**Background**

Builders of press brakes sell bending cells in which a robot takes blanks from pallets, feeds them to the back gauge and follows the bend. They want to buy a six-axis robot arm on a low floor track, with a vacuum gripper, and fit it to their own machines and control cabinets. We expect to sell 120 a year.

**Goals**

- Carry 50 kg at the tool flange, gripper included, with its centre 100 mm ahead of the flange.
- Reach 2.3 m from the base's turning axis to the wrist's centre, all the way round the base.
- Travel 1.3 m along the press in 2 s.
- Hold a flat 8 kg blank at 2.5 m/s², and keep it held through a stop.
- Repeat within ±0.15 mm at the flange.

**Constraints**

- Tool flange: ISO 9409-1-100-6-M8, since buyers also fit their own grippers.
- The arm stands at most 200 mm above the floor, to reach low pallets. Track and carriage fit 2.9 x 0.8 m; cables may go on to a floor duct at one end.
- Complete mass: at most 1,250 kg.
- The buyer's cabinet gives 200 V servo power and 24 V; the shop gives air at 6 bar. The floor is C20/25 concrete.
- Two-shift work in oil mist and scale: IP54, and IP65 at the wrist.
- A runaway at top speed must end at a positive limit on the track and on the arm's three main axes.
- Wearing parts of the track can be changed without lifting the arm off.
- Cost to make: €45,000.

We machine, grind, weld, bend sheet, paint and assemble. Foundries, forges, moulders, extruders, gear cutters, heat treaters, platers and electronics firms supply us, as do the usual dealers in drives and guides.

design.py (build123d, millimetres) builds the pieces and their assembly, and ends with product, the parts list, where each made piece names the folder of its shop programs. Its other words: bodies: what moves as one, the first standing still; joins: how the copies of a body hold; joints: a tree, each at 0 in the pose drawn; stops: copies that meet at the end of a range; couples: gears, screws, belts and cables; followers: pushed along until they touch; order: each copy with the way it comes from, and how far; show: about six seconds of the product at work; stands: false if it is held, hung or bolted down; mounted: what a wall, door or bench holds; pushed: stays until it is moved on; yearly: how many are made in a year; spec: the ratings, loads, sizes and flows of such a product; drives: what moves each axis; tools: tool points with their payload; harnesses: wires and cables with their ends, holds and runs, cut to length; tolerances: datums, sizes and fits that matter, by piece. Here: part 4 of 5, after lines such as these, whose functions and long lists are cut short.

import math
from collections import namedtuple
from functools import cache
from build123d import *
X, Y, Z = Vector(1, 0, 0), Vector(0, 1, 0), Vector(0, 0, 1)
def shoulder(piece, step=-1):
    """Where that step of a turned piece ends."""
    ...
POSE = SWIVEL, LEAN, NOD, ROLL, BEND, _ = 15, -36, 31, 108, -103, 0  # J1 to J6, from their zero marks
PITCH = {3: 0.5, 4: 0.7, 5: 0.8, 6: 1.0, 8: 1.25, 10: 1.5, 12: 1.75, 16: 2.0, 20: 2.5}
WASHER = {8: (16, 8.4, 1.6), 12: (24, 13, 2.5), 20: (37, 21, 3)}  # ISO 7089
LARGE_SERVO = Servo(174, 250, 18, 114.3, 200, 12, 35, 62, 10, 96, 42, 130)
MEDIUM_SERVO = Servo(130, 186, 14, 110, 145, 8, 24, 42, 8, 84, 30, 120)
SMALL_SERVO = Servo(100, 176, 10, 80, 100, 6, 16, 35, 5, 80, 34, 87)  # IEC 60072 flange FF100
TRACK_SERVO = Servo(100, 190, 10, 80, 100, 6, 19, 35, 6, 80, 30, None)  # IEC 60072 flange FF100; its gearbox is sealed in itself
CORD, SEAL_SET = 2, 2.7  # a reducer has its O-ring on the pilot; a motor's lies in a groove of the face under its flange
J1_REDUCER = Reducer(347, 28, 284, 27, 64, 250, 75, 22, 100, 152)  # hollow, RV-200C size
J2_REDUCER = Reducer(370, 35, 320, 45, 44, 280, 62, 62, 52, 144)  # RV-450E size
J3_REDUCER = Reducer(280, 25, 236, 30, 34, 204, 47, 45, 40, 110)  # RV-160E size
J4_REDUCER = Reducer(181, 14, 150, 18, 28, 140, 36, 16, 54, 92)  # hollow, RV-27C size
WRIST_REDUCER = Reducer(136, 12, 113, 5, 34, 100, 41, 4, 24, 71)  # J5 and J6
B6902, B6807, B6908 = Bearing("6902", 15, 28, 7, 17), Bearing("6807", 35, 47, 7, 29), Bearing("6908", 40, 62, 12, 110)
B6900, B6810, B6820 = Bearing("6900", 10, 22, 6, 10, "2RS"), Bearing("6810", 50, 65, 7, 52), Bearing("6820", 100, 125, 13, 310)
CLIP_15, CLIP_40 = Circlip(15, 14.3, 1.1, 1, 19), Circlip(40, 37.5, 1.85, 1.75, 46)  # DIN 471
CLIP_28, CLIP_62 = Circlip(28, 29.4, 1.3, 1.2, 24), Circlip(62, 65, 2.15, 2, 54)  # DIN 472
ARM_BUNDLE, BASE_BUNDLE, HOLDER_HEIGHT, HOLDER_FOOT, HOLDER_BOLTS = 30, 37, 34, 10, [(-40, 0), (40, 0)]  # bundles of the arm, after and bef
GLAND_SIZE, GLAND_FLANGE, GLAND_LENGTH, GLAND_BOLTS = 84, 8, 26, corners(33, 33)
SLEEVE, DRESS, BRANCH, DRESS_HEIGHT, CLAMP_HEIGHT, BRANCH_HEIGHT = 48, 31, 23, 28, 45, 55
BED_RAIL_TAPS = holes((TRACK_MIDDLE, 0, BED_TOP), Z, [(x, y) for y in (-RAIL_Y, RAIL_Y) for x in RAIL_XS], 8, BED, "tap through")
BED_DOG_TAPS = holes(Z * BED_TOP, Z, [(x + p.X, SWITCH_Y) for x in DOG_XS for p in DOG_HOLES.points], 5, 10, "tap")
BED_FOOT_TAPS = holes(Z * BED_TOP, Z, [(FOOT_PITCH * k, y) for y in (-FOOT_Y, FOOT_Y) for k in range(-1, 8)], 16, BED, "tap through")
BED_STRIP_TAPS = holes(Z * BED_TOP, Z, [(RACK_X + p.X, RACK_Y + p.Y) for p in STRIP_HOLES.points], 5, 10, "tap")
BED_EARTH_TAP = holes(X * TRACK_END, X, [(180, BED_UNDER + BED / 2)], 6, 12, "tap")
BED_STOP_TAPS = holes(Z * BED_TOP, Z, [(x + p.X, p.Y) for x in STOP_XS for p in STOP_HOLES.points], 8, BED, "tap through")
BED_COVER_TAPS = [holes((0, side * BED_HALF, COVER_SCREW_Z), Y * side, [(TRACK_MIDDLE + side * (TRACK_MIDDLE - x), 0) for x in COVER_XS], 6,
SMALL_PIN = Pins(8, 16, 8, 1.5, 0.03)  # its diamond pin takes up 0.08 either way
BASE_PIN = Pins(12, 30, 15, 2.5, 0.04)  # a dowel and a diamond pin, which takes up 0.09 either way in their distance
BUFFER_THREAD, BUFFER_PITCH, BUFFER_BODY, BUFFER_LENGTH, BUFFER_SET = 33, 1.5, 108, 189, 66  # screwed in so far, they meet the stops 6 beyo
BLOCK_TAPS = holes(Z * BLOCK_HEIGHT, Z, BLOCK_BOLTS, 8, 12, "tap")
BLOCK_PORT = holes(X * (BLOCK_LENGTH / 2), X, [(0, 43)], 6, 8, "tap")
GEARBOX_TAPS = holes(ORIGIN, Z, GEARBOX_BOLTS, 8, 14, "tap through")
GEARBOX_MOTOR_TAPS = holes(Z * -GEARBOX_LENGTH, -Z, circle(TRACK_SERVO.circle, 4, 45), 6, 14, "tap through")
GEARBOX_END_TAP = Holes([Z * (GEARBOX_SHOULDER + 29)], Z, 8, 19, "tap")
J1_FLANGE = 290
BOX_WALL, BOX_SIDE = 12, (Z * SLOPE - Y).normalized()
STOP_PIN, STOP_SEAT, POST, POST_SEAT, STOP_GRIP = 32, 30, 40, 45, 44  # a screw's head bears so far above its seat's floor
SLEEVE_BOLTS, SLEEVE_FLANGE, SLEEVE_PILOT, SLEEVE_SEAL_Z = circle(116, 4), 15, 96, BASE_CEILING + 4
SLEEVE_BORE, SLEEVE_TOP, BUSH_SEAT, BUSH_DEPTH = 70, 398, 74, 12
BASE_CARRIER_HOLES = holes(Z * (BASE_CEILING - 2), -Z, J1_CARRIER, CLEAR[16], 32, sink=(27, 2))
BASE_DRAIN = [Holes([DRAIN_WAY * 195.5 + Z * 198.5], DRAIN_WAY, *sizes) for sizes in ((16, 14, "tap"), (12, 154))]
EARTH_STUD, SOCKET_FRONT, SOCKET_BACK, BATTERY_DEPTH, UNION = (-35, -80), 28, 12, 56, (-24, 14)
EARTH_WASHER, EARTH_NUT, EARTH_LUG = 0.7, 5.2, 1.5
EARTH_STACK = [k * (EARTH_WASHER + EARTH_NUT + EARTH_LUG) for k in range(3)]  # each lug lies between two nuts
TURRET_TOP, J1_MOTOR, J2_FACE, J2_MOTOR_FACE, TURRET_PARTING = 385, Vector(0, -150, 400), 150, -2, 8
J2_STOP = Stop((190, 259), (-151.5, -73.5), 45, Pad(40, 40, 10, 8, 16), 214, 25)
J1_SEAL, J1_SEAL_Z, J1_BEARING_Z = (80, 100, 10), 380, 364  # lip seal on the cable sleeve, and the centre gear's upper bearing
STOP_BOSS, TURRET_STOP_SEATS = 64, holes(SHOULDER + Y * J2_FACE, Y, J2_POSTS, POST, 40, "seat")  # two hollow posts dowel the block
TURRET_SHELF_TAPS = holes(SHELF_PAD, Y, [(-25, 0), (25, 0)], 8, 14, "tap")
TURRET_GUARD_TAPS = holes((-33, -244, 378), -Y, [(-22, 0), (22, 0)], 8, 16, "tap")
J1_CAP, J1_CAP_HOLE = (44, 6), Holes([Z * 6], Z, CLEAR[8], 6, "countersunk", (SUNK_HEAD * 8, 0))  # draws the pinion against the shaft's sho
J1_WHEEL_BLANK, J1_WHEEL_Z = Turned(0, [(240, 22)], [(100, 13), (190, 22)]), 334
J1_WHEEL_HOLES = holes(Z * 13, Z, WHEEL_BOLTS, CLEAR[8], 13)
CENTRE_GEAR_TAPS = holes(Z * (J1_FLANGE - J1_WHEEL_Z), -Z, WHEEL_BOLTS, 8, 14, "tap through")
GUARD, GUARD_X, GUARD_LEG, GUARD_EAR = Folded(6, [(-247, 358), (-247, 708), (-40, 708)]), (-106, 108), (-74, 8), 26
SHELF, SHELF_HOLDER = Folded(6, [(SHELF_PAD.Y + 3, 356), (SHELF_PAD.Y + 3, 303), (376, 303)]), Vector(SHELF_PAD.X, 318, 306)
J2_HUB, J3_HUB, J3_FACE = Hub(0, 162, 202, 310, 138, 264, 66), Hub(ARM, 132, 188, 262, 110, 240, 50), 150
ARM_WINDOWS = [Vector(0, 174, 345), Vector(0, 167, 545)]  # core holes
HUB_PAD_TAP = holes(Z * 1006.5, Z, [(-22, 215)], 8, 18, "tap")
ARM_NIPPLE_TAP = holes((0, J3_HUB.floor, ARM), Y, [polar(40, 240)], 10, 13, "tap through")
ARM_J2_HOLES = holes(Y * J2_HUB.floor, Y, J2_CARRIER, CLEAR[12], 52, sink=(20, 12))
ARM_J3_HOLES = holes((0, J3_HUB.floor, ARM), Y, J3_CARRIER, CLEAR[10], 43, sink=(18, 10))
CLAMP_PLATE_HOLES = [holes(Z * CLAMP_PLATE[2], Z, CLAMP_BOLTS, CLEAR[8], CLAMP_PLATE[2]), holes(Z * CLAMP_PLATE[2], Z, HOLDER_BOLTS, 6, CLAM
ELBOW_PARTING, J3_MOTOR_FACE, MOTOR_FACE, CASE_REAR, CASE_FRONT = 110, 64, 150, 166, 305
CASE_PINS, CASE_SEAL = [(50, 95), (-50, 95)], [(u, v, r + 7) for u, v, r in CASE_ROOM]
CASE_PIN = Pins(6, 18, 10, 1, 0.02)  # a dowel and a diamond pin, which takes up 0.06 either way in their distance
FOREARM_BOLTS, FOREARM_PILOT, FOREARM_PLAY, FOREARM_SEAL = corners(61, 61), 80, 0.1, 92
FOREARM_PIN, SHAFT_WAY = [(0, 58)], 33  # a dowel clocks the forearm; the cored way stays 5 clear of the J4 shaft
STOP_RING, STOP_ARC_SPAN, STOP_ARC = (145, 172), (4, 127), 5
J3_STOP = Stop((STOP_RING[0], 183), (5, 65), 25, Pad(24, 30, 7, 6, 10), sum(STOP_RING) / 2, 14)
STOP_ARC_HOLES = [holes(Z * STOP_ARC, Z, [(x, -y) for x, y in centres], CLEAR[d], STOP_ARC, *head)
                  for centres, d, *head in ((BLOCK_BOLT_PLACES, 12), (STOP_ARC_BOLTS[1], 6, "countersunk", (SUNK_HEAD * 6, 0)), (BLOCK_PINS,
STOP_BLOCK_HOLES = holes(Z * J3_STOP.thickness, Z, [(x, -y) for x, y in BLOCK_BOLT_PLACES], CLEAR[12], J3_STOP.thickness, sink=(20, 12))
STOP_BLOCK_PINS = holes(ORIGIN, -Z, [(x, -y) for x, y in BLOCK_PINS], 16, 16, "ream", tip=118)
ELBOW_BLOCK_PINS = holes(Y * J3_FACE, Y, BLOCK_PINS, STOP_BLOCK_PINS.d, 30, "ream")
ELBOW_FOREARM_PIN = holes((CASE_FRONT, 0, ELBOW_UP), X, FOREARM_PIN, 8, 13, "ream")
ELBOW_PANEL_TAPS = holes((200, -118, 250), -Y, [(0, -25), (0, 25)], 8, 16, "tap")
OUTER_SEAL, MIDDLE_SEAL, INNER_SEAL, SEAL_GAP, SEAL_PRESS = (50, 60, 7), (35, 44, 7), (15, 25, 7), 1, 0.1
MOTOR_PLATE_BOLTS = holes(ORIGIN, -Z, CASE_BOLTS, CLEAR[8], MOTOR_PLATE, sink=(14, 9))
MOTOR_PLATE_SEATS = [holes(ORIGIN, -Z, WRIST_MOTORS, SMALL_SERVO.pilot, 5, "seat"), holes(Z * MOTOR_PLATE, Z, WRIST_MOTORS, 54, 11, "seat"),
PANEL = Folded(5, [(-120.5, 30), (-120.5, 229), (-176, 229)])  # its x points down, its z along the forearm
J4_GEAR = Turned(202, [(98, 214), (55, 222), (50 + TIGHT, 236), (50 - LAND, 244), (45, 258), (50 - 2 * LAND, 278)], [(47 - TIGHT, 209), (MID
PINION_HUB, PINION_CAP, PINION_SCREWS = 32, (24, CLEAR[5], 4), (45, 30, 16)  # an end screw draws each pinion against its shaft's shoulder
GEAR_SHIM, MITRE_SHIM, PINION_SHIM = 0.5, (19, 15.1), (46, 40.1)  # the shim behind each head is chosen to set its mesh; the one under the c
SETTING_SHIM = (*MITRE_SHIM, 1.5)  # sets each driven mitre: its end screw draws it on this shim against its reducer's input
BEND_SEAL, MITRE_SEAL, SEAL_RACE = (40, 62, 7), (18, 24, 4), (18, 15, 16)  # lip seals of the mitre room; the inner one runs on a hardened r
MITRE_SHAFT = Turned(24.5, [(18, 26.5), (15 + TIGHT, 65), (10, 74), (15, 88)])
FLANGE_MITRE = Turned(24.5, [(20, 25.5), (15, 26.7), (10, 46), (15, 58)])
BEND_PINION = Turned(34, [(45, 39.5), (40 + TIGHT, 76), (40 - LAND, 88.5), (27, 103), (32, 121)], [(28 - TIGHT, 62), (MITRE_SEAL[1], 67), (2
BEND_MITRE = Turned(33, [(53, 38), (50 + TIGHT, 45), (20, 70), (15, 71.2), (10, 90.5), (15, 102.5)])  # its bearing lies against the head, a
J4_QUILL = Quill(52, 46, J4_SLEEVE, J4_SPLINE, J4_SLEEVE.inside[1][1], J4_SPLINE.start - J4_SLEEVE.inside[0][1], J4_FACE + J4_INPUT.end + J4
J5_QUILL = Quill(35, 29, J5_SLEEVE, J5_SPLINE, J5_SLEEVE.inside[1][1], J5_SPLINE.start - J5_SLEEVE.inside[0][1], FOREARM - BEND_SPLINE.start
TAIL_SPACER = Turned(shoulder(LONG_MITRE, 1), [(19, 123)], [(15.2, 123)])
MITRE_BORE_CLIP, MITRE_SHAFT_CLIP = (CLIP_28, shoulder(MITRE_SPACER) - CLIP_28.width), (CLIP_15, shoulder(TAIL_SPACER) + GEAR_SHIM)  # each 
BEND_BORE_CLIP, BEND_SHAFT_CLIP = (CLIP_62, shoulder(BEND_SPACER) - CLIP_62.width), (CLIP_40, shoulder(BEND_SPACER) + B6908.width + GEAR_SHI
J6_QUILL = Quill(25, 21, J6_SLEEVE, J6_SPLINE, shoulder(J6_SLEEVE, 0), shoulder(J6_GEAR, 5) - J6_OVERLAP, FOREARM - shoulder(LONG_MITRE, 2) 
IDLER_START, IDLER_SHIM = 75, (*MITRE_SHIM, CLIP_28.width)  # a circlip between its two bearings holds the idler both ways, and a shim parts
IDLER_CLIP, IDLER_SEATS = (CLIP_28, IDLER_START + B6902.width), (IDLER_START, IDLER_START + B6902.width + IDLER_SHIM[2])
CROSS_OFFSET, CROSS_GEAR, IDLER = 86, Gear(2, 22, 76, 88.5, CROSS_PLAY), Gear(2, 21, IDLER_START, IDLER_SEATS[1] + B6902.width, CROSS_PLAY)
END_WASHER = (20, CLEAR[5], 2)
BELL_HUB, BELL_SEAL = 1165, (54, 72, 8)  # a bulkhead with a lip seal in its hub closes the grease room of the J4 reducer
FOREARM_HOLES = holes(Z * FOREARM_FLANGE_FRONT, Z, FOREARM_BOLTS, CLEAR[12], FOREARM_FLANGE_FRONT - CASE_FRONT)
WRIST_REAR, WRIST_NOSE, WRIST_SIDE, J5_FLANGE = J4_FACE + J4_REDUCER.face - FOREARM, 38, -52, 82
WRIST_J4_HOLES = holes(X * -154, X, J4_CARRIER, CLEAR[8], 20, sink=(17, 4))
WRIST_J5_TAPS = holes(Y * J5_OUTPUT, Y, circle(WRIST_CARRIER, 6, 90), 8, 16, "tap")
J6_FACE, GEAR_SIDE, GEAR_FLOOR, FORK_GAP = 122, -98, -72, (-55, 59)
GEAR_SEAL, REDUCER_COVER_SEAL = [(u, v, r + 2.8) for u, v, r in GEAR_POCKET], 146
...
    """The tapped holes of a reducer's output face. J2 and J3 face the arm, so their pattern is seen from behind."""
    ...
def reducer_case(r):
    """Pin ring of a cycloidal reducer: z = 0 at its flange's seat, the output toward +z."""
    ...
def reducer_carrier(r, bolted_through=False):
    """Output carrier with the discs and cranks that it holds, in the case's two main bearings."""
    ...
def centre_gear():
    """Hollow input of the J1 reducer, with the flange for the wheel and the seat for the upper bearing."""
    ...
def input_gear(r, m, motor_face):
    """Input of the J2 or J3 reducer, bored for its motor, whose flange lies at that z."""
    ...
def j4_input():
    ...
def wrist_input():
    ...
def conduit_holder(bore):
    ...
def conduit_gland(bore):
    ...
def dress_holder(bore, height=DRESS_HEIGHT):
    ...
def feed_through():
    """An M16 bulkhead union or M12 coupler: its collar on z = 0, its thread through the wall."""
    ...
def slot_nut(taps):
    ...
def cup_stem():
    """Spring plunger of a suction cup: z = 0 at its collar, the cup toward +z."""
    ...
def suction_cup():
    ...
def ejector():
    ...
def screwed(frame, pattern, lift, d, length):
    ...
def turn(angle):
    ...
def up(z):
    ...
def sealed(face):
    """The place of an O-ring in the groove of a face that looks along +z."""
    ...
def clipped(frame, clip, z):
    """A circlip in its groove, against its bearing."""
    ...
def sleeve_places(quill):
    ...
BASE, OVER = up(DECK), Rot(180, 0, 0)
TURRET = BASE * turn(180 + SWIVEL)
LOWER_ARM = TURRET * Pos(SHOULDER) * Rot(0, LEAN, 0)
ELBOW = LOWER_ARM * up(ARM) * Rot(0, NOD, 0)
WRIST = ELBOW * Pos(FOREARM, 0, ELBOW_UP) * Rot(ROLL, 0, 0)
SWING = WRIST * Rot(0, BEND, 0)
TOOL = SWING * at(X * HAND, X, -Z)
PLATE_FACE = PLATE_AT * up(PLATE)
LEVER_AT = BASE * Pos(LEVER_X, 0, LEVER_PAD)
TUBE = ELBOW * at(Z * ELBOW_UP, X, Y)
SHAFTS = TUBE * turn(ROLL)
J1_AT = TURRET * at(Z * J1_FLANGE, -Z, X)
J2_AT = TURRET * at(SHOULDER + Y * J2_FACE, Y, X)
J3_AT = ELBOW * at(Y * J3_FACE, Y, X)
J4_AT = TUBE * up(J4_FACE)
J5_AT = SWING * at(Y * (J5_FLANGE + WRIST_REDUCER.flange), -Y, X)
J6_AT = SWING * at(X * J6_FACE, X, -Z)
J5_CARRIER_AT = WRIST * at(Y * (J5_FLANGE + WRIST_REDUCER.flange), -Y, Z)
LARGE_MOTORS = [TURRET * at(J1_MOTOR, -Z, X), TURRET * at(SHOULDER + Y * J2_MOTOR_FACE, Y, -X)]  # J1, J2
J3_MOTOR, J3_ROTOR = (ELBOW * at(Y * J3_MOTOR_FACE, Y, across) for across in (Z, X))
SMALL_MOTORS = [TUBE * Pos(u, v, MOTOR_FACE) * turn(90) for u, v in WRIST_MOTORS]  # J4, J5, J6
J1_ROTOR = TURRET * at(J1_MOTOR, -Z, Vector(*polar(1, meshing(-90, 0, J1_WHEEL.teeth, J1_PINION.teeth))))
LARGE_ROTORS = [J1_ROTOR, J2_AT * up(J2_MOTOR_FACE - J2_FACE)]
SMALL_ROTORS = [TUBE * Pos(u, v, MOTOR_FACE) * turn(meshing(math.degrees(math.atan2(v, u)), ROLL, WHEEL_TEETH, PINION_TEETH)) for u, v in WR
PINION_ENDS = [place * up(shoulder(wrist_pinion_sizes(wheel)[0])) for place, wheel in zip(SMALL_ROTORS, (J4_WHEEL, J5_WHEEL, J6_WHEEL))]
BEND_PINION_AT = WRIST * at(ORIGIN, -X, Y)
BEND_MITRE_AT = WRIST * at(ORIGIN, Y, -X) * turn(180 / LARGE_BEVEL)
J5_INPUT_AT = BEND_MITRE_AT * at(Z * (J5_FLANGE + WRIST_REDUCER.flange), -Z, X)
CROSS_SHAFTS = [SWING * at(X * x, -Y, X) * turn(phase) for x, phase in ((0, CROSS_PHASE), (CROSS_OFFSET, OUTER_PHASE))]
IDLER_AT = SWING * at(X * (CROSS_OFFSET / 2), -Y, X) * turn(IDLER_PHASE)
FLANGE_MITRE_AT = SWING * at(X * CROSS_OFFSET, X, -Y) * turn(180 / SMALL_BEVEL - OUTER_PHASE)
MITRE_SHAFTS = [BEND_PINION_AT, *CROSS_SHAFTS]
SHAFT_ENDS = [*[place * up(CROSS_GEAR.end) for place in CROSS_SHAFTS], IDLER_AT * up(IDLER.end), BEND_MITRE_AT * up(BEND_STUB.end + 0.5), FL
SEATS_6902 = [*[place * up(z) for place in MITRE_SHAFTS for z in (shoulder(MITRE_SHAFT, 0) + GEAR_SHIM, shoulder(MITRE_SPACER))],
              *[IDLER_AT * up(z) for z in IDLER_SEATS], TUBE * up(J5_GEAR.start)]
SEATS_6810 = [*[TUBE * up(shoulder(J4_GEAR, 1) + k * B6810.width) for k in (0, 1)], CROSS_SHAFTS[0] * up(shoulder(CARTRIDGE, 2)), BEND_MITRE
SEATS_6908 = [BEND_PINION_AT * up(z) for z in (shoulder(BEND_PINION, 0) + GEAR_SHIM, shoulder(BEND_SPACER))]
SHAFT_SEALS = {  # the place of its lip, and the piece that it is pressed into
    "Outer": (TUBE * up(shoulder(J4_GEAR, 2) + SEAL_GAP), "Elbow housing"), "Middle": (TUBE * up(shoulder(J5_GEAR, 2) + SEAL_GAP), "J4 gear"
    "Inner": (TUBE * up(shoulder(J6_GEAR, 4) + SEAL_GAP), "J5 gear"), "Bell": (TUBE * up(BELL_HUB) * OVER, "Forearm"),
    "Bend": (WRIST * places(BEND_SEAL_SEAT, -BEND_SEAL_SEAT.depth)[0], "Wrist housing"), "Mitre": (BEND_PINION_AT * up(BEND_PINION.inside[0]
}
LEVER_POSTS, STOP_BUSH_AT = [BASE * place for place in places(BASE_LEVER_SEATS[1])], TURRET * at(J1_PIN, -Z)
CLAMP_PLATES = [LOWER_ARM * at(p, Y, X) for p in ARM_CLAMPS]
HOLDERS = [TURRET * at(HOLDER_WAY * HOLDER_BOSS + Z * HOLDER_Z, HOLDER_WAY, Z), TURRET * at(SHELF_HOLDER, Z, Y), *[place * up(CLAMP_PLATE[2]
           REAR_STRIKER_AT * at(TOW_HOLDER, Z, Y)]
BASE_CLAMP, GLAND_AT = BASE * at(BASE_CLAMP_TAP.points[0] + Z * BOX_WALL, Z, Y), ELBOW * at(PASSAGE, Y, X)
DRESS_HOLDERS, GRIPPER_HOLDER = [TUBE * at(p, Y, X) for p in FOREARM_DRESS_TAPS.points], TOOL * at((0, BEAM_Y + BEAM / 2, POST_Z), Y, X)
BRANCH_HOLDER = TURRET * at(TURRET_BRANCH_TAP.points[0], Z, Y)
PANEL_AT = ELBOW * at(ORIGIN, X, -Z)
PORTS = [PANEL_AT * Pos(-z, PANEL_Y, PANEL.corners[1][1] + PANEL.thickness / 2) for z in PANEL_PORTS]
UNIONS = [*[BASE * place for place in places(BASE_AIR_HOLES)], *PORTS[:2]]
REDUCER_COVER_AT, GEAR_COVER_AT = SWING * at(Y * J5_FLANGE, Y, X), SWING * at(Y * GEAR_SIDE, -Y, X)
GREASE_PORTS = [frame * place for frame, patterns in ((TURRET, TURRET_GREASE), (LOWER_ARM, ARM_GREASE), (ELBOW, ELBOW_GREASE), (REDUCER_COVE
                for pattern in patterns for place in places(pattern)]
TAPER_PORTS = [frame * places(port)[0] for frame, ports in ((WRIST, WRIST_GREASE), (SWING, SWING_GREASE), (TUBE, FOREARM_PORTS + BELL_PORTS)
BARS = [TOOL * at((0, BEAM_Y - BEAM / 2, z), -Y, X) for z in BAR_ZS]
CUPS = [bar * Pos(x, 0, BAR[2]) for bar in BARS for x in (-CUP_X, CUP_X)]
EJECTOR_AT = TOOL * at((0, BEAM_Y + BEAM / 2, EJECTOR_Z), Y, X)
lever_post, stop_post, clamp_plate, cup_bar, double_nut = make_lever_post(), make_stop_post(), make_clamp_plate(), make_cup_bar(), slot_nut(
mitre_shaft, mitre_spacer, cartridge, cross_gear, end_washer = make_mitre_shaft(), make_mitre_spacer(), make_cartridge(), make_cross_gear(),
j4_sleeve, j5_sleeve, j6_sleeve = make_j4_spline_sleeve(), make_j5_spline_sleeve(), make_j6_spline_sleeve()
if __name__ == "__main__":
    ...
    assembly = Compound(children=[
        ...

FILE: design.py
        *[PLATE_FACE * Pos(*EARTH_STUD, z + EARTH_WASHER) * nut(6, 10, EARTH_NUT) for z in EARTH_STACK],  # Earth nut
        *[place * feed_through() for place in UNIONS],  # Air union
        PORTS[2] * feed_through(),  # Signal coupler-1
        *[place * up(-wall - 8) * nut(16, 24, 8) for place, wall in zip(UNIONS + PORTS[2:], (BOX_WALL, BOX_WALL, *3 * [PANEL.thickness]))],  # Bulkhead nut
        LEVER_AT * up(0.2) * make_stop_lever(),  # Stop lever-1
        LEVER_AT * make_lever_pivot(),  # Lever pivot-1
        LEVER_AT * up(STOP_GRIP - STOP_SEAT) * cap_screw(8, 55),  # Pivot screw-1
        *[place * lever_post for place in LEVER_POSTS],  # Lever post
        STOP_BUSH_AT * make_stop_bush(),  # Stop bush-1
        *[place * up(STOP_GRIP) * cap_screw(8, 55) for place in (*[post * up(-POST_SEAT) for post in LEVER_POSTS], STOP_BUSH_AT * up(-STOP_SEAT))],  # Stop screw
        J1_AT * reducer_case(J1_REDUCER),  # J1 case-1
        BASE * at(Z * J1_FLANGE, -Z, X) * reducer_carrier(J1_REDUCER),  # J1 carrier-1
        J1_AT * centre_gear(),  # J1 input-1
        J1_AT * up(-SEAL_SET) * o_ring(J1_REDUCER.pilot, CORD),  # J1 O-ring-1
        sealed(J1_AT * up(J1_REDUCER.face)) * face_ring(J1_REDUCER.seal),  # J1 carrier O-ring-1
        *screwed(J1_AT, case_bolts(J1_REDUCER), 0, 12, 45),  # J1 case bolt
        *screwed(BASE, BASE_CARRIER_HOLES, 0, 16, 55),  # J1 carrier bolt
        TURRET * up(J1_WHEEL_Z) * make_j1_wheel(),  # J1 wheel-1
        *screwed(TURRET * up(J1_WHEEL_Z), J1_WHEEL_HOLES, 0, 8, 25),  # J1 wheel screw
        TURRET * up(J1_BEARING_Z) * inner_ring(B6820),  # Inner ring 6820-1
        TURRET * up(J1_BEARING_Z) * outer_ring(B6820),  # Outer ring 6820-1
        TURRET * up(J1_SEAL_Z) * lip_seal(*J1_SEAL),  # J1 lip seal-1
        J1_ROTOR * make_j1_pinion(),  # J1 pinion-1
        J1_ROTOR * up(LARGE_SERVO.reach + 1) * make_j1_pinion_cap(),  # J1 pinion cap-1
        J1_ROTOR * up(LARGE_SERVO.reach + 1 + J1_CAP[1]) * sunk_screw(8, 20),  # J1 pinion screw-1
        TURRET * make_turret(),  # Turret-1
        *[place * stator(LARGE_SERVO) for place in LARGE_MOTORS],  # Large stator
        *[place * rotor(LARGE_SERVO) for place in LARGE_ROTORS],  # Large rotor
        *[place * brake(LARGE_SERVO) for place in LARGE_MOTORS],  # Large brake
        *[place * encoder(LARGE_SERVO) for place in LARGE_MOTORS],  # Large encoder
        *[sealed(place * OVER) * face_ring(LARGE_SERVO.seal) for place in LARGE_MOTORS],  # Large motor O-ring
        *[screw for place in LARGE_MOTORS for screw in screwed(place, servo_bolts(LARGE_SERVO), 0, 12, 35)],  # Large motor screw
        TURRET * make_motor_guard(),  # Motor guard-1
        *screwed(TURRET, TURRET_GUARD_TAPS, GUARD.thickness, 8, 16),  # Guard screw
        TURRET * make_conduit_shelf(),  # Conduit shelf-1
        *screwed(TURRET, TURRET_SHELF_TAPS, SHELF.thickness, 8, 16),  # Shelf screw
        *[TURRET * place * stop_post for place in places(TURRET_STOP_SEATS)],  # Stop post
        J2_AT * make_shoulder_block(),  # Shoulder block-1
        *[J2_AT * places(tap)[0] * stop_pad(J2_STOP.pad) for tap in pad_taps(J2_STOP)],  # Stop pad
        *screwed(TURRET, TURRET_STOP_SEATS, J2_STOP.thickness, 16, 110),  # Post bolt
        J2_AT * reducer_case(J2_REDUCER),  # J2 case-1
        J2_AT * turn(LEAN) * reducer_carrier(J2_REDUCER),  # J2 carrier-1
        J2_AT * input_gear(J2_REDUCER, LARGE_SERVO, J2_MOTOR_FACE - J2_FACE),  # J2 input-1
        J2_AT * up(-SEAL_SET) * o_ring(J2_REDUCER.pilot, CORD),  # J2 O-ring-1
        sealed(J2_AT * up(J2_REDUCER.face)) * face_ring(J2_REDUCER.seal),  # J2 carrier O-ring-1
        *screwed(J2_AT, case_bolts(J2_REDUCER), 0, 12, 55),  # J2 case bolt
        LOWER_ARM * make_lower_arm(),  # Lower arm-1
        *screwed(LOWER_ARM, ARM_J2_HOLES, 0, 12, 60),  # J2 carrier bolt
        *screwed(LOWER_ARM, ARM_J3_HOLES, 0, 10, 50),  # J3 carrier bolt
        *screwed(LOWER_ARM, HUB_PAD_TAP, 0, 8, 16),  # Fixture screw

        LOWER_ARM * places(ARM_NIPPLE_TAP)[0] * grease_nipple(),  # Grease nipple-1
        *[place * clamp_plate for place in CLAMP_PLATES],  # Clamp plate
        *[screw for place in CLAMP_PLATES for screw in screwed(place, CLAMP_PLATE_HOLES[0], 0, 8, 20)],  # Clamp plate screw
        *[place * conduit_holder(ARM_BUNDLE) for place in HOLDERS[:4]],  # Conduit holder
        *[place * Pos(x, y, HOLDER_FOOT) * cap_screw(6, 16) for place in HOLDERS for x, y in HOLDER_BOLTS],  # Holder screw
        BASE_CLAMP * dress_holder(BASE_BUNDLE, CLAMP_HEIGHT),  # Base clamp-1
        GLAND_AT * conduit_gland(ARM_BUNDLE),  # Elbow gland-1
        *[GLAND_AT * Pos(x, y, GLAND_FLANGE) * cap_screw(6, 16) for x, y in GLAND_BOLTS],  # Gland screw
        J3_AT * reducer_case(J3_REDUCER),  # J3 case-1
        J3_AT * turn(-NOD) * reducer_carrier(J3_REDUCER),  # J3 carrier-1
        J3_AT * input_gear(J3_REDUCER, MEDIUM_SERVO, J3_MOTOR_FACE - J3_FACE),  # J3 input-1
        J3_AT * up(-SEAL_SET) * o_ring(J3_REDUCER.pilot, CORD),  # J3 O-ring-1
        sealed(J3_AT * up(J3_REDUCER.face)) * face_ring(J3_REDUCER.seal),  # J3 carrier O-ring-1
        *screwed(J3_AT, case_bolts(J3_REDUCER), 0, 12, 50),  # J3 case bolt
        *[place * up(m.reach + 11) * cap_screw(8, 25) for place, m in ((LARGE_ROTORS[1], LARGE_SERVO), (J3_ROTOR, MEDIUM_SERVO))],  # Input screw
        ELBOW * make_elbow_housing(),  # Elbow housing-1
        J3_AT * make_stop_arc(),  # Stop arc-1
        J3_AT * up(STOP_ARC) * make_stop_block(),  # Stop block-1
        *[J3_AT * up(STOP_ARC) * places(tap)[0] * stop_pad(J3_STOP.pad) for tap in pad_taps(J3_STOP)],  # Block pad
        *[ELBOW * place * ring(STOP_BLOCK_PINS.d, 0, 50) for place in places(ELBOW_BLOCK_PINS, -ELBOW_BLOCK_PINS.depth)],  # Block dowel
        *screwed(J3_AT * up(STOP_ARC), STOP_BLOCK_HOLES, 0, 12, 45),  # Arc bolt
        J3_AT * places(STOP_ARC_HOLES[1])[0] * sunk_screw(6, 16),  # Arc screw-1
        J3_MOTOR * stator(MEDIUM_SERVO),  # Medium stator-1
        J3_ROTOR * rotor(MEDIUM_SERVO),  # Medium rotor-1
        J3_MOTOR * brake(MEDIUM_SERVO),  # Medium brake-1
        J3_MOTOR * encoder(MEDIUM_SERVO),  # Medium encoder-1
        sealed(J3_MOTOR * OVER) * face_ring(MEDIUM_SERVO.seal),  # Medium motor O-ring-1
        *screwed(J3_MOTOR, servo_bolts(MEDIUM_SERVO), 0, 8, 30),  # Medium motor screw
        TUBE * up(MOTOR_FACE) * make_motor_plate(),  # Motor plate-1
        sealed(TUBE * up(CASE_REAR)) * band_ring(CASE_SEAL),  # Motor plate O-ring-1
        TUBE * at((*CASE_PINS[0], CASE_REAR + CASE_PIN.depth), -Z, Y) * ring(CASE_PIN.d, 0, CASE_PIN.length),  # Plate dowel-1
        TUBE * at((*CASE_PINS[1], CASE_REAR + CASE_PIN.depth), -Z, Y) * diamond_pin(CASE_PIN),  # Plate diamond pin-1
        *screwed(TUBE * up(MOTOR_FACE), MOTOR_PLATE_BOLTS, 0, 8, 20),  # Motor plate screw
        *[place * stator(SMALL_SERVO) for place in SMALL_MOTORS],  # Small stator
        *[place * rotor(SMALL_SERVO) for place in SMALL_ROTORS],  # Small rotor
        *[place * brake(SMALL_SERVO) for place in SMALL_MOTORS],  # Small brake
        *[place * encoder(SMALL_SERVO) for place in SMALL_MOTORS],  # Small encoder
        *[sealed(place * OVER) * face_ring(SMALL_SERVO.seal) for place in SMALL_MOTORS],  # Small motor O-ring
        *[screw for place in SMALL_MOTORS for screw in screwed(place, servo_bolts(SMALL_SERVO), 0, 6, 18)],  # Small motor screw
        SMALL_ROTORS[0] * make_j4_pinion(),  # J4 pinion-1
        SMALL_ROTORS[1] * make_j5_pinion(),  # J5 pinion-1
        SMALL_ROTORS[2] * make_j6_pinion(),  # J6 pinion-1
        *[place * make_pinion_cap() for place in PINION_ENDS],  # Pinion cap
        PINION_ENDS[0] * up(PINION_CAP[2]) * cap_screw(5, PINION_SCREWS[0]),  # J4 pinion screw-1
        PINION_ENDS[1] * up(PINION_CAP[2]) * cap_screw(5, PINION_SCREWS[1]),  # J5 pinion screw-1
        PINION_ENDS[2] * up(PINION_CAP[2]) * cap_screw(5, PINION_SCREWS[2]),  # J6 pinion screw-1
        SHAFTS * make_j4_gear(),  # J4 gear-1
        SHAFTS * make_j5_gear(),  # J5 gear-1
        SHAFTS * make_j6_gear(),  # J6 gear-1
        SHAFT_SEALS["Outer"][0] * lip_seal(*OUTER_SEAL),  # Outer lip seal-1
        SHAFT_SEALS["Middle"][0] * lip_seal(*MIDDLE_SEAL),  # Middle lip seal-1
        SHAFT_SEALS["Inner"][0] * lip_seal(*INNER_SEAL),  # Inner lip seal-1
        SHAFT_SEALS["Bell"][0] * lip_seal(*BELL_SEAL),  # Bell lip seal-1
        SHAFT_SEALS["Bend"][0] * lip_seal(*BEND_SEAL),  # Bend lip seal-1
        SHAFT_SEALS["Mitre"][0] * lip_seal(*MITRE_SEAL),  # Mitre lip seal-1
        SHAFTS * make_j4_shaft(),  # J4 shaft-1
        SHAFTS * make_j5_shaft(),  # J5 shaft-1
        SHAFTS * make_j6_shaft(),  # J6 shaft-1
        *[place * j4_sleeve for place in sleeve_places(J4_QUILL)],  # J4 spline sleeve
        *[place * j5_sleeve for place in sleeve_places(J5_QUILL)],  # J5 spline sleeve
        *[place * j6_sleeve for place in sleeve_places(J6_QUILL)],  # J6 spline sleeve
        *[place * inner_ring(B6902) for place in SEATS_6902],  # Inner ring 6902
        *[place * outer_ring(B6902) for place in SEATS_6902],  # Outer ring 6902
        *[place * inner_ring(B6810) for place in SEATS_6810],  # Inner ring 6810
        *[place * outer_ring(B6810) for place in SEATS_6810],  # Outer ring 6810
        *[place * inner_ring(B6908) for place in SEATS_6908],  # Inner ring 6908
        *[place * outer_ring(B6908) for place in SEATS_6908],  # Outer ring 6908
        TUBE * up(J4_GEAR.start) * inner_ring(B6807),  # Inner ring 6807-1
        TUBE * up(J4_GEAR.start) * outer_ring(B6807),  # Outer ring 6807-1
        TUBE * up(CASE_REAR - 7) * inner_ring(B6900),  # Inner ring 6900-1
        TUBE * up(CASE_REAR - 7) * outer_ring(B6900),  # Outer ring 6900-1
        TUBE * up(CASE_REAR - MOTOR_PLATE_SEATS[2].depth) * preload_spring(),  # Preload spring-1
        PANEL_AT * make_tool_panel(),  # Tool panel-1
        *screwed(ELBOW, ELBOW_PANEL_TAPS, PANEL.thickness, 8, 16),  # Panel screw
        TUBE * make_forearm(),  # Forearm-1
        sealed(TUBE * up(CASE_FRONT) * OVER) * face_ring(FOREARM_SEAL),  # Forearm O-ring-1
        TUBE * Pos(*FOREARM_PIN[0], CASE_FRONT - ELBOW_FOREARM_PIN.depth) * ring(8, 0, 24),  # Forearm dowel-1
        *[TUBE * place * ring(*WASHER[12]) for place in places(FOREARM_HOLES)],  # Forearm washer
        *screwed(TUBE, FOREARM_HOLES, WASHER[12][2], 12, 45),  # Forearm bolt
        *[place * dress_holder(DRESS) for place in DRESS_HOLDERS],  # Dress holder
        BRANCH_HOLDER * dress_holder(BRANCH, BRANCH_HEIGHT),  # Branch holder-1
        J4_AT * reducer_case(J4_REDUCER),  # J4 case-1
        J4_AT * turn(ROLL) * reducer_carrier(J4_REDUCER),  # J4 carrier-1
        J4_AT * turn(ROLL) * j4_input(),  # J4 input-1
        J4_AT * up(-SEAL_SET) * o_ring(J4_REDUCER.pilot, CORD),  # J4 O-ring-1
        sealed(J4_AT * up(J4_REDUCER.face)) * face_ring(J4_REDUCER.seal),  # J4 carrier O-ring-1
        *screwed(J4_AT, case_bolts(J4_REDUCER), 0, 6, 25),  # J4 case bolt
        WRIST * make_wrist_housing(),  # Wrist housing-1
        *[WRIST * place * ring(*WASHER[8]) for place in places(WRIST_J4_HOLES)],  # Wrist washer
        *screwed(WRIST, WRIST_J4_HOLES, WASHER[8][2], 8, 30),  # J4 carrier bolt
        BEND_PINION_AT * make_bend_pinion(),  # Bend pinion-1
        BEND_PINION_AT * make_bend_spacer(),  # Bend spacer-1
        BEND_MITRE_AT * make_bend_mitre(),  # Bend mitre-1
        BEND_PINION_AT * make_long_mitre(),  # Long mitre-1
        BEND_PINION_AT * up(TAIL_SPACER.start - SEAL_RACE[2]) * ring(*SEAL_RACE),  # Seal race-1
        BEND_PINION_AT * make_tail_spacer(),  # Tail spacer-1
        *[place * mitre_shaft for place in CROSS_SHAFTS],  # Mitre shaft
        *[place * mitre_spacer for place in MITRE_SHAFTS],  # Mitre spacer
        *[place * ring(*MITRE_SHIM, GEAR_SHIM) for place in (*[shaft * up(shoulder(MITRE_SHAFT, 0)) for shaft in MITRE_SHAFTS], BEND_PINION_AT * up(MITRE_SHAFT_CLIP[1] - GEAR_SHIM))],  # Mitre shim
        *[BEND_PINION_AT * up(z) * ring(*PINION_SHIM, GEAR_SHIM) for z in (shoulder(BEND_PINION, 0), BEND_SHAFT_CLIP[1] - GEAR_SHIM)],  # Pinion shim
        *[place * ring(*SETTING_SHIM) for place in (BEND_MITRE_AT * up(shoulder(BEND_MITRE, 2)), FLANGE_MITRE_AT * up(shoulder(FLANGE_MITRE, 0)))],  # Setting shim
        *[place * cartridge for place in CROSS_SHAFTS],  # Cartridge
        *[clipped(place, *clip) for place, clip in (*[(shaft, MITRE_BORE_CLIP) for shaft in MITRE_SHAFTS], (IDLER_AT, IDLER_CLIP))],  # Circlip 28
        clipped(BEND_PINION_AT, *MITRE_SHAFT_CLIP),  # Circlip 15-1
        clipped(BEND_PINION_AT, *BEND_BORE_CLIP),  # Circlip 62-1
        clipped(BEND_PINION_AT, *BEND_SHAFT_CLIP),  # Circlip 40-1
        SWING * at(Y * GEAR_FLOOR, -Y, X) * make_retainer(),  # Retainer-1
        *screwed(SWING, SWING_RETAINER_TAPS, RETAINER, 5, 12),  # Retainer screw
        *[place * cross_gear for place in CROSS_SHAFTS],  # Cross gear
        IDLER_AT * make_idler(),  # Idler-1
        IDLER_AT * make_idler_pin(),  # Idler pin-1
        IDLER_AT * up(IDLER_CLIP[1]) * ring(*IDLER_SHIM),  # Idler shim-1
        FLANGE_MITRE_AT * make_flange_mitre(),  # Flange mitre-1
        *[place * end_washer for place in SHAFT_ENDS],  # End washer
        *[place * up(END_WASHER[2]) * cap_screw(5, 12) for place in SHAFT_ENDS],  # End screw
        SWING * make_swing_body(),  # Swing body-1
        CROSS_SHAFTS[0] * up(J5_SEAL_Z + J5_SEAL[2]) * OVER * lip_seal(*J5_SEAL),  # J5 lip seal-1
        *[place * reducer_case(WRIST_REDUCER) for place in (J5_AT, J6_AT)],  # Wrist case
        J5_CARRIER_AT * reducer_carrier(WRIST_REDUCER, True),  # J5 carrier-1
        J6_AT * turn(FLANGE_TURN) * reducer_carrier(WRIST_REDUCER),  # J6 carrier-1
        *[sealed(place * up(WRIST_REDUCER.face)) * face_ring(WRIST_REDUCER.seal) for place in (J5_AT, J6_AT)],  # Wrist carrier O-ring
        *[place * wrist_input() for place in (J5_INPUT_AT, FLANGE_MITRE_AT * up(J6_FACE - CROSS_OFFSET))],  # Wrist input
        *[place * o_ring(WRIST_REDUCER.pilot, CORD) for place in (J5_AT * up(WRIST_REDUCER.flange + SEAL_SET), J6_AT * up(-SEAL_SET))],  # Wrist O-ring
        *screwed(SWING, SWING_J5_TAPS, WRIST_REDUCER.flange, 6, 25),  # J5 case bolt
        *[WRIST * place * ring(14, 8.7, 1) for place in places(WRIST_J5_TAPS, WRIST_REDUCER.face + WRIST_REDUCER.rear)],  # Bonded washer
        *screwed(WRIST, WRIST_J5_TAPS, WRIST_REDUCER.face + WRIST_REDUCER.rear + 1, 8, 60),  # J5 carrier bolt
        *screwed(SWING, SWING_J6_TAPS, WRIST_REDUCER.flange, 6, 22),  # J6 case bolt
        REDUCER_COVER_AT * make_reducer_cover(),  # Reducer cover-1
        sealed(REDUCER_COVER_AT * OVER) * face_ring(REDUCER_COVER_SEAL),  # Reducer cover O-ring-1
        *screwed(REDUCER_COVER_AT, REDUCER_COVER_HOLES, 0, 5, 25),  # Reducer cover screw
        GEAR_COVER_AT * make_gear_cover(),  # Gear cover-1
        sealed(GEAR_COVER_AT * OVER) * band_ring(GEAR_SEAL),  # Gear cover O-ring-1
        *screwed(GEAR_COVER_AT, GEAR_COVER_HOLES, 0, 5, 16),  # Gear cover screw
        *[place * sealing_cap(68, 8) for place in (*[LOWER_ARM * at(p, -Y) for p in ARM_WINDOWS], WRIST * at(X * WRIST_NOSE, X))],  # Sealing cap
        *[place * grease_plug() for place in GREASE_PORTS],  # Grease plug
        *[place * up(1) * set_screw(10, 8) for place in TAPER_PORTS],  # Taper plug
        BASE * places(BASE_DRAIN[0])[0] * set_screw(16, 10),  # Drain plug-1
        TOOL * make_tool_flange(),  # Tool flange-1
        TOOL * up(TOOL_FLANGE.inside[1][1]) * sealing_cap(30, 6),  # Flange cap-1
        *screwed(TOOL, FLANGE_HOLES[0], 0, 8, 16),  # Flange bolt
        TOOL * make_gripper_adapter(),  # Gripper adapter-1
        TOOL * at((*TOOL_PIN[0], -SMALL_PIN.depth), Z, Z.cross(Vector(TOOL_PIN[0]))) * diamond_pin(SMALL_PIN),  # Tool diamond pin-1
        *screwed(TOOL, ADAPTER_HOLES[0], 0, 8, 25),  # Adapter screw
        TOOL * Pos(0, BEAM_Y, ADAPTER) * make_gripper_beam(),  # Gripper beam-1
        *screwed(TOOL, ADAPTER_HOLES[1], 0, 8, 30),  # Beam bolt
        *screwed(TOOL, ADAPTER_HOLES[2], 0, 5, 25),  # Beam screw
        *[place * cup_bar for place in BARS],  # Cup bar
        EJECTOR_AT * ejector(),  # Ejector-1
        *[place * up(-SLOT[1]) * double_nut for place in (*BARS, EJECTOR_AT)],  # Slot nut
        GRIPPER_HOLDER * dress_holder(DRESS, POST_HEIGHT),  # Gripper holder-1
        GRIPPER_HOLDER * up(-SLOT[1]) * slot_nut(HOLDER_NUT_TAP),  # Holder nut-1
        *[place * Pos(x, y, BAR[2]) * cap_screw(6, 18) for place in (*BARS, EJECTOR_AT) for x, y in BAR_BOLTS],  # Slot screw
        *[place * cup_stem() for place in CUPS],  # Cup stem
        *[place * suction_cup() for place in CUPS],  # Suction cup
        *[place * up(-BAR[2] - 8) * nut(16, 24, 8) for place in CUPS],  # Stem nut
    ])


# ======== The product

YELLOW, BEIGE, BLACK, SLATE = "#f0bc2e paint", "#bfae98 paint", "#1c1d22 paint", "#2c4654 paint"
IRON, DUCTILE, CAST_ALLOY, ALLOY = "cast iron", "ductile iron", "aluminium A356", "aluminium 6061-T6"
MILD, STRONG, SHEET, C45, GEAR_STEEL, TOUGH = "mild steel S235", "structural steel S355", "steel DC01", "steel C45", "case-hardening steel 16MnCr5", "alloy steel 42CrMo4"
MADE = {
    "Track bed": (MILD, BEIGE), "Track cover": (SHEET, BEIGE), "Cover end": (SHEET, BEIGE), "Rack": (TOUGH, "steel"), "End stop": (MILD, "blackened steel"),
    "Riser": (MILD, "blackened steel"), "Carriage plate": (MILD, BLACK), "Drive bracket": (MILD, BLACK), "Front striker": (MILD, "blackened steel"),
    "Rear striker": (STRONG, "blackened steel"), "Track pinion": (GEAR_STEEL, "steel"), "Pinion washer": (C45, "blackened steel"), "Tow arm": (MILD, BEIGE),
    "Rack strip": (MILD, "steel"), "Switch dog": (MILD, "blackened steel"), "Side shim": ("stainless steel 304", "steel"),
    "Side bracket": (MILD, BLACK), "Bracket shim": ("stainless steel 304", "steel"), "Pinion guard": ("PA12", "black plastic"), "Plate gasket": ("foam", "black rubber"),
    "Base": (IRON, YELLOW), "Turret": (DUCTILE, YELLOW), "Lower arm": (DUCTILE, YELLOW), "Elbow housing": (CAST_ALLOY, YELLOW), "Forearm": (CAST_ALLOY, YELLOW),
    "Wrist housing": (CAST_ALLOY, YELLOW), "Swing body": (CAST_ALLOY, YELLOW), "Reducer cover": (ALLOY, YELLOW), "Gear cover": (ALLOY, YELLOW), "Motor plate": (ALLOY, YELLOW),
    "Cable sleeve": (C45, "blackened steel"), "Connector plate": (SHEET, BLACK), "Hood": (SHEET, SLATE), "Backup board": ("FR4", "green plastic"),
    "Stop lever": (MILD, YELLOW), "Lever pivot": (TOUGH, "zinc steel"), "Stop bush": (TOUGH, "zinc steel"), "Stop post": (TOUGH, "blackened steel"), "Stop arc": (MILD, "blackened steel"),
    "Motor guard": (STRONG, BLACK), "Conduit shelf": (MILD, BLACK), "Clamp plate": (MILD, BLACK), "Tool panel": (STRONG, YELLOW),
    "Stop block": (MILD, "blackened steel"), "Shoulder block": (MILD, "blackened steel"), "Lever post": (TOUGH, "zinc steel"), "Type plate": ("aluminium 5052-H32", "aluminium"), "Retainer": (STRONG, "steel"),
    **{name: (GEAR_STEEL, "steel") for name in ("J1 wheel", "J1 pinion", "J4 pinion", "J5 pinion", "J6 pinion", "J4 gear", "J5 gear", "J6 gear",
                                                "Bend pinion", "Bend mitre", "Long mitre", "Mitre shaft", "Flange mitre", "Cross gear", "Idler")},
    **{f"J{n} {part}": (material, "steel") for n in (4, 5, 6) for part, material in (("shaft", STRONG), ("spline sleeve", TOUGH))},
    **{name: (C45, "steel") for name in ("Bend spacer", "Mitre spacer", "Tail spacer", "Cartridge", "Idler pin", "End washer", "Pinion cap", "J1 pinion cap")},
    "Tool flange": (TOUGH, "blackened steel"), "Gripper adapter": (ALLOY, "aluminium"), "Gripper beam": ("aluminium 6063-T6", "aluminium"), "Cup bar": (ALLOY, "aluminium"),
}
BRIGHT_SCREWS = ("End stop screw", "Track cover screw")  # coated with zinc flake
SCREWS = {  # ISO 4762, grade 12.9, set with medium thread locker: thread, length, count
    "Rail screw": (8, 30, 62), "Rack screw": (8, 16, 9), "End stop screw": (8, 60, 8), "Track cover screw": (6, 12, 10), "Block screw": (8, 70, 16),
    "Hanger screw": (10, 30, 10), "Striker screw": (10, 60, 4), "Gearbox screw": (8, 25, 4), "Track pinion screw": (8, 20, 1), "Base bolt": (20, 65, 4),
    "Sleeve screw": (6, 25, 4), "Plate screw": (6, 20, 6), "Socket screw": (4, 8, 20), "Board screw": (3, 8, 4), "Earth stud": (6, 30, 1),
    "Pivot screw": (8, 55, 1), "Stop screw": (8, 55, 3), "J1 case bolt": (12, 45, 16), "J1 carrier bolt": (16, 55, 9), "J1 wheel screw": (8, 25, 6),
    "Large motor screw": (12, 35, 8), "Guard screw": (8, 16, 2), "Shelf screw": (8, 16, 2), "Post bolt": (16, 110, 2), "J2 case bolt": (12, 55, 24),
    "J2 carrier bolt": (12, 60, 21), "J3 carrier bolt": (10, 50, 21), "Clamp plate screw": (8, 20, 8), "Holder screw": (6, 16, 10), "Gland screw": (6, 16, 4),
    "J3 case bolt": (12, 50, 12), "Input screw": (8, 25, 2), "Arc bolt": (12, 45, 2), "Medium motor screw": (8, 30, 4),
    "Motor plate screw": (8, 20, 9), "Small motor screw": (6, 18, 12), "Panel screw": (8, 16, 2), "Forearm bolt": (12, 45, 4), "J4 case bolt": (6, 25, 12),
    "J4 carrier bolt": (8, 30, 8), "End screw": (5, 12, 5), "J5 case bolt": (6, 25, 8), "J5 carrier bolt": (8, 60, 6), "J6 case bolt": (6, 22, 8),
    "Reducer cover screw": (5, 25, 6), "Gear cover screw": (5, 16, 7), "Flange bolt": (8, 16, 6), "Adapter screw": (8, 25, 6), "Beam bolt": (8, 30, 1),
    "Beam screw": (5, 25, 2), "Slot screw": (6, 18, 8), "Track motor screw": (6, 20, 4), "Tow arm screw": (8, 20, 2), "Earth screw": (6, 12, 2),
    "Pinion guard screw": (5, 12, 2), "Retainer screw": (5, 12, 2), "Switch screw": (4, 20, 2), "Fixture screw": (8, 16, 1),
    **{f"J{n} pinion screw": (5, length, 1) for n, length in enumerate(PINION_SCREWS, 4)},
}


def tapped(*taps):
    return [{"male": False, "d": h.d, "pitch": PITCH[h.d], "from": p, "to": p - h.way * h.depth} for h in taps for p in h.points]


def bought(name, finish, grams, *taps, **words):
    return {"bought": name, "finish": finish, "grams": grams, **({"threads": tapped(*taps)} if taps else {}), **words}


def stud(d, start, end, pitch=None):
    return [{"male": True, "d": d, "pitch": pitch or PITCH[d], "from": [0, 0, start], "to": [0, 0, end]}]


def servo_pieces(size, m, rating, grams, cap="black plastic"):
    name, taps = f"AC servo motor 200 V {rating} with 24 V brake, absolute encoder and oil-tight shaft", shaft_taps(m)
    return {f"{size} stator": bought(name, BLACK, 0.6 * grams), f"{size} rotor": bought(name, "steel", 0.26 * grams, *taps),
            f"{size} brake": bought(name, "steel", 0.11 * grams), f"{size} encoder": bought(name, cap, 0.03 * grams), **({f"{size} motor O-ring": face_seal(m.seal)} if m.seal else {})}


def reducer_pieces(joint, r, name, grams, finish, *input_taps):
    carriers = {"J5": [], "J6": [carrier_taps(r)]} if r is WRIST_REDUCER else {joint: [carrier_taps(r)]}
    return {f"{joint} case": bought(name, finish, grams[0]), **{f"{axis} carrier": bought(name, "blackened steel", grams[1], *taps) for axis, taps in carriers.items()},
            f"{joint} input": bought(name, "steel", grams[2], *input_taps), f"{joint} O-ring": pilot_seal(r.pilot), f"{joint} carrier O-ring": face_seal(r.seal)}


def face_seal(d):
    return {"bought": f"ORING {d - CORD}x{CORD}"}


def pilot_seal(bore):
    return {"bought": f"ORING {bore - 1.7 * CORD:g}x{CORD}"}

GEARBOX_NAME, GUIDE, CUP = "planetary gearbox size 90, 10:1, 100 Nm rated, 180 Nm accelerating", "profile rail guide size 35", "bellows suction cup 63 mm with anti-slip ribs on M16 spring plunger"
PIECES = {
    **{name: {"folder": name.lower().replace(" ", "_"), "material": material, "finish": finish} for name, (material, finish) in MADE.items()},
    **{name: {"bought": f"ISO4762 M{d}x{length}", **({"finish": "zinc steel"} if name in BRIGHT_SCREWS else {})} for name, (d, length, _) in SCREWS.items()},
    **{f"{part} ring {b.code}": bought(f"deep groove ball bearing {b.code}-{b.suffix}, {b.bore} x {b.outside} x {b.width}", "steel", share * b.grams)
       for b in (B6900, B6902, B6807, B6908, B6810, B6820) for part, share in (("Inner", 0.35), ("Outer", 0.65))},
    **servo_pieces("Large", LARGE_SERVO, "4.5 kW, 36 Nm and 33 A at standstill, 4000 rpm,", 23000),
    **servo_pieces("Medium", MEDIUM_SERVO, "2.5 kW, 15 Nm and 17 A at standstill, 4000 rpm,", 12000),
    **servo_pieces("Small", SMALL_SERVO, "1 kW, 4 Nm and 5 A at standstill, 5000 rpm,", 5300),
    **servo_pieces("Track", TRACK_SERVO, "2.5 kW, 8 Nm and 11 A at standstill, 5000 rpm,", 7500, "#8c1e3c plastic"),
    **reducer_pieces("J1", J1_REDUCER, "hollow cycloidal reducer RV-200C size, 34.86:1", (17000, 36000, 2600), "blackened steel", CENTRE_GEAR_TAPS),
    **reducer_pieces("J2", J2_REDUCER, "cycloidal reducer RV-450E size, 129:1", (17000, 47400, 2000), "blackened steel"),
    **reducer_pieces("J3", J3_REDUCER, "cycloidal reducer RV-160E size, 129:1", (7000, 18750, 650), YELLOW),
    **reducer_pieces("J4", J4_REDUCER, "hollow cycloidal reducer RV-27C size, 36.57:1, sealed on its output side", (1500, 5500, 470), YELLOW),
    **reducer_pieces("Wrist", WRIST_REDUCER, "cycloidal reducer 245 Nm, 35:1, with supported input", (880, 2650, 75), "blackened steel"),
    "Gearbox case": bought(GEARBOX_NAME, BLACK, 2900, GEARBOX_TAPS, GEARBOX_MOTOR_TAPS), "Gearbox output": bought(GEARBOX_NAME, "steel", 930, GEARBOX_END_TAP), "Gearbox input": bought(GEARBOX_NAME, "steel", 230),
    "Rail": bought(GUIDE, "steel", 15500), "Runner block": bought(GUIDE, "steel", 1450, BLOCK_TAPS, BLOCK_PORT), "Rail cap": bought("brass hole cap 14 for a size 35 rail", "brass", 4),
    "Block nipple": bought("cone grease nipple DIN 71412 on an extension with M6 banjo", "zinc steel", 55, threads=stud(6, 0, -6)),
    "Grease nipple": bought("long cone grease nipple DIN 71412, M10", "blackened steel", 14, threads=stud(10, 0, -7)),
    "Levelling foot": bought("levelling foot M16, 92 mm plate", "zinc steel", 520, threads=stud(16, 8, 88)), "Foot nut": {"bought": "ISO4032 M16"},
    "Anchor": bought("bonded floor anchor M16 with nut and washer", "zinc steel", 180),  # goes on 125 into the concrete
    "Strip screw": {"bought": "ISO10642 M5x12"}, "Plate spacer": bought("steel spacer 12 x 6.4 x 4", "zinc steel", 2.5),
    "Buffer": bought("hydraulic safety shock absorber M33 x 1.5, 49 stroke, 620 J, with lock ring", "blackened steel", 540, threads=stud(BUFFER_THREAD, 0, -BUFFER_SET, BUFFER_PITCH)),
    "Lubricator": bought("single-point oil lubricator 30 cm3, M10", "black plastic", 70, threads=stud(10, 0, -10)),
    "Rack brush": bought("felt oiling brush 30 wide on a hollow M10 stem", "dark grey paint", 35, material="felt", threads=stud(10, 0, -10)),
    "Limit switch": bought("inductive safety switch 24 V, two outputs, 5 mm range, with its cable", "black plastic", 40), "Dog screw": {"bought": "ISO10642 M5x12"},
    "Rail dowel": {"bought": "ISO2338 8x16"}, "Riser dowel": {"bought": "ISO2338 8x16"}, "Rack dowel": {"bought": "ISO2338 10x24"},
    **{name: bought(f"polyurethane buffer {p.d} x {p.length} on a steel back with M{p.thread} stud", "black rubber", grams, material="TPU", threads=stud(p.thread, 0, -p.stud))
       for name, p, grams in (("Stop pad", J2_STOP.pad, 85), ("Block pad", J3_STOP.pad, 24))},
    "Block dowel": {"bought": "ISO2338 16x50"}, "Forearm dowel": {"bought": "ISO2338 8x24"}, "Arc screw": {"bought": "ISO10642 M6x16"},
    "Forearm washer": {"bought": "ISO7089 M12"}, "Wrist washer": {"bought": "ISO7089 M8"},  # 300 HV; they keep the cast aluminium under 230 MPa
    "Base dowel": {"bought": "ISO2338 12x30"}, "Plate dowel": {"bought": "ISO2338 6x18"}, "Base washer": {"bought": "ISO7089 M20"},
    **{name: bought(f"hardened diamond locating pin {pin.d} x {pin.length}, shank p6, head e7", "steel", grams)
       for name, pin, grams in (("Base diamond pin", BASE_PIN, 22), ("Plate diamond pin", CASE_PIN, 3.3), ("Riser diamond pin", SMALL_PIN, 5.2), ("Tool diamond pin", SMALL_PIN, 5.2))},
    "J1 pinion screw": {"bought": "ISO10642 M8x20"}, "Standoff": {"bought": "STANDOFF M3x10"}, "Earth nut": {"bought": "ISO4032 M6"},
    "Toothed washer": bought("toothed lock washer DIN 6797 A 6.4", "zinc steel", 0.3), "Taper plug": bought("taper socket plug M10, thread coated with sealant", "blackened steel", 4, threads=stud(10, 0, -8)),
    "Drain plug": bought("taper socket plug M16, thread coated with sealant", "zinc steel", 12, threads=stud(16, 0, -10)),
    "Preload spring": bought("wave spring washer for a 22 bearing, 3.5 free, 60 N at 2", "blackened steel", 0.4, material="spring steel", flexible=True),
    **{f"{name} shim": bought(f"precision shim ring {bore:.0f} x {d}, 0.3 to 0.7 in steps of 0.02", "steel", grams)
       for name, (d, bore), grams in (("Mitre", MITRE_SHIM, 0.4), ("Pinion", PINION_SHIM, 1.6))},
    "Setting shim": bought("precision shim ring 15 x 19, 1.3 to 1.7 in steps of 0.02", "steel", 1.2), "Seal race": bought("hardened and ground sleeve IR 15 x 18 x 16", "steel", 9.6),
    "Idler shim": bought("precision shim ring 15 x 19 x 1.3", "steel", 1.1),
    "Bulkhead nut": {"bought": "ISO4035 M16x1.5"}, "Stem nut": {"bought": "ISO4035 M16x1.5"},
    "Socket": bought("heavy-duty bulkhead socket size 16 B, IP65, frame for four contact modules, 400 V", "grey paint", 260),
    "Plug": bought("heavy-duty plug size 16 B with locking clip, IP65, frame for four contact modules, 400 V", "grey paint", 380),
    "Battery box": bought("battery box 6 V with four 1.5 V C cells", "black plastic", 380),
    "Air union": bought("push-in bulkhead union 8 mm, M16 x 1.5", "nickel", 35, threads=stud(16, 0, UNION[0], 1.5)),
    "Signal coupler": bought("M12 8-pole bulkhead coupler, M16 x 1.5", "nickel", 35, threads=stud(16, 0, UNION[0], 1.5)),
    **{f"{name} lip seal": bought("rotary shaft seal {} x {} x {}".format(*size), "black rubber", grams, material="rubber NBR")
       for name, size, grams in (("J1", J1_SEAL, 45), ("J5", J5_SEAL, 8), ("Outer", OUTER_SEAL, 11), ("Middle", MIDDLE_SEAL, 7), ("Inner", INNER_SEAL, 4),
                                 ("Bell", BELL_SEAL, 24), ("Bend", BEND_SEAL, 20), ("Mitre", MITRE_SEAL, 1.5))},
    "Sealing cap": bought("sealing cap 68 x 8", YELLOW, 40, material="rubber NBR"), "Flange cap": bought("sealing cap 30 x 6", "black rubber", 8, material="rubber NBR"),
    "Grease plug": bought("screw plug M10, thread coated with sealant", "zinc steel", 8, threads=stud(10, 0, -6)), "Bonded washer": bought("bonded steel and NBR washer 8.7 x 14 x 1", "zinc steel", 0.7),
    "Sleeve O-ring": pilot_seal(SLEEVE_PILOT), "Forearm O-ring": face_seal(FOREARM_SEAL), "Reducer cover O-ring": face_seal(REDUCER_COVER_SEAL),
    "Motor plate O-ring": bought("O-ring 196 x 2", "black rubber", 2.5, material="rubber NBR"), "Gear cover O-ring": bought("O-ring 130 x 2", "black rubber", 1.6, material="rubber NBR"),
    **{f"Circlip {c.seat}": bought(f"circlip DIN {472 if c.groove > c.seat else 471}, {c.seat} x {c.thickness}", "blackened steel", grams, material="spring steel", flexible=True)
       for c, grams in ((CLIP_15, 0.7), (CLIP_28, 1.8), (CLIP_40, 6), (CLIP_62, 11))},
    "Conduit holder": bought(f"hinged cable clamp {ARM_BUNDLE} with rubber liner", "black plastic", 110),
    "Elbow gland": bought(f"split flange cable gland {ARM_BUNDLE}", "black plastic", 70), "Sleeve bush": bought(f"nylon edge bush for a {BUSH_SEAT} bore", "black plastic", 20, material="PA6"),
    "Base clamp": bought(f"hinged cable clamp {BASE_BUNDLE} with rubber liner and M8 stud", "black plastic", 60, threads=stud(8, 0, -11)),
    "Gripper holder": bought("hinged conduit clamp NW 23 on a post with M8 stud", "black plastic", 55, threads=stud(8, 0, -11)),
    "Dress holder": bought("hinged conduit clamp NW 23 with M8 stud", "black plastic", 25, threads=stud(8, 0, -11)),
    "Sleeve holder": bought(f"hinged cable clamp {SLEEVE} with rubber liner", "black plastic", 100), "Branch holder": bought(f"hinged cable clamp {BRANCH} with M8 stud", "black plastic", 20, threads=stud(8, 0, -11)),
    "Ejector": bought("twin vacuum ejector 24 V 3 W with valves, check valves and vacuum switches", "#5d7268 plastic", 420),
    "Slot nut": bought("double slot nut M6, slot 8", "zinc steel", 20, SLOT_NUT_TAPS), "Holder nut": bought("slot nut M8, slot 8", "zinc steel", 20, HOLDER_NUT_TAP),
    "Cup stem": bought(CUP, "nickel", 85, threads=stud(16, 0, -STEM_TOP, 1.5)), "Suction cup": bought(CUP, "#96283c rubber", 28, material="rubber NBR"),
}
PIECES["Track bed"]["threads"] = tapped(BED_FOOT_TAPS, BED_RAIL_TAPS, BED_STRIP_TAPS, BED_STOP_TAPS, BED_DOG_TAPS, BED_EARTH_TAP, *BED_COVER_TAPS)
for painted in ("J2 carrier bolt", "J3 carrier bolt", "J3 case bolt", "J4 case bolt", "Forearm bolt", "Forearm washer"):
    PIECES[painted]["finish"] = YELLOW


def copies(name, *numbers):
    """The named copies of a piece; all of them, for a screw without numbers."""
    return [f"{name}-{n}" for n in numbers or range(1, SCREWS[name][2] + 1)]


def run(name, first, last):
    return copies(name, *range(first, last + 1))


def one(*names):
    return [f"{name}-1" for name in names]


def screws(*names):
    return [copy for name in names for copy in copies(name)]


def motor_frame(size, n):
    return [f"{size} {part}-{n}" for part in ("stator", "brake", "encoder")]


def motor_seals(size, n):
    return [f"{size} motor O-ring-{n}"] if f"{size} motor O-ring" in PIECES else []


def motor_fixed(size, n):
    return motor_frame(size, n) + motor_seals(size, n) + run(f"{size} motor screw", 4 * n - 3, 4 * n)


def inner(bearing, *numbers):
    return copies(f"Inner ring {bearing.code}", *numbers)


def outer(bearing, *numbers):
    return copies(f"Outer ring {bearing.code}", *numbers)


BODIES = {
    "track": one("Track bed"),
    "carriage": [*one("Carriage plate", "Drive bracket", "Front striker", "Rear striker", "Gearbox case", "Base", "Cable sleeve", "Connector plate", "Hood", "Battery box",
                      "Backup board", "Lever pivot", "J1 carrier", "Base clamp", "Tow arm", "Sleeve holder", "Type plate", "Side bracket", "Pinion guard", "Plate gasket", "Sleeve O-ring", "J1 carrier O-ring"),
                 *one("Bracket shim", "Side shim", "Lubricator", "Rack brush", "Limit switch", "Drain plug", "Base dowel", "Base diamond pin"), "Taper plug-10", *screws("Switch screw"),
                 *[copy for name in ("Runner block", "Block nipple", "Riser", "Buffer", "Base washer", "Standoff", "Socket", "Plug", "Toothed washer") for copy in run(name, 1, 4)],
                 *[copy for name in ("Sleeve bush", "Air union", "Bulkhead nut", "Lever post", "Stop screw", "Riser dowel", "Riser diamond pin") for copy in run(name, 1, 2)],
                 *motor_fixed("Track", 1), *run("Earth nut", 1, 3), "Earth screw-2", *run("Holder screw", 9, 10), *run("Plate spacer", 1, 6), *screws("Tow arm screw", "Pinion guard screw"),
                 *screws("Block screw", "Hanger screw", "Striker screw", "Gearbox screw", "Base bolt", "Sleeve screw", "Plate screw", "Socket screw", "Board screw", "Earth stud", "Pivot screw", "J1 carrier bolt")],
    "track pinion": one("Track pinion", "Gearbox output", "Pinion washer", "Track pinion screw"),
    "J7 rotor": one("Track rotor", "Gearbox input"),
    "stop lever": one("Stop lever"),
    "turret": [*one("Turret", "J1 case", "J1 O-ring", "J1 lip seal", "Motor guard", "Conduit shelf", "J2 case", "J2 O-ring", "Branch holder", "Shoulder block"), *outer(B6820, 1), "Stop bush-1", "Stop screw-3",
               *motor_fixed("Large", 1), *motor_fixed("Large", 2), *run("Stop post", 1, 2), *run("Stop pad", 1, 2), *run("Conduit holder", 1, 2), *run("Holder screw", 1, 4), *run("Grease plug", 1, 4),
               *screws("J1 case bolt", "Guard screw", "Shelf screw", "Post bolt", "J2 case bolt")],
    "J1 wheel": [*one("J1 wheel", "J1 input"), *inner(B6820, 1), *screws("J1 wheel screw")],
    "J1 rotor": one("Large rotor", "J1 pinion", "J1 pinion cap", "J1 pinion screw"),
    "J2 rotor": ["Large rotor-2", "J2 input-1", "Input screw-1"],
    "lower arm": [*one("Lower arm", "J2 carrier", "J3 carrier", "J2 carrier O-ring", "J3 carrier O-ring", "Fixture screw", "Grease nipple"), *run("Clamp plate", 1, 2), *run("Conduit holder", 3, 4), *run("Holder screw", 5, 8),
                  *run("Sealing cap", 1, 2), *run("Grease plug", 5, 6), *screws("J2 carrier bolt", "J3 carrier bolt", "Clamp plate screw")],
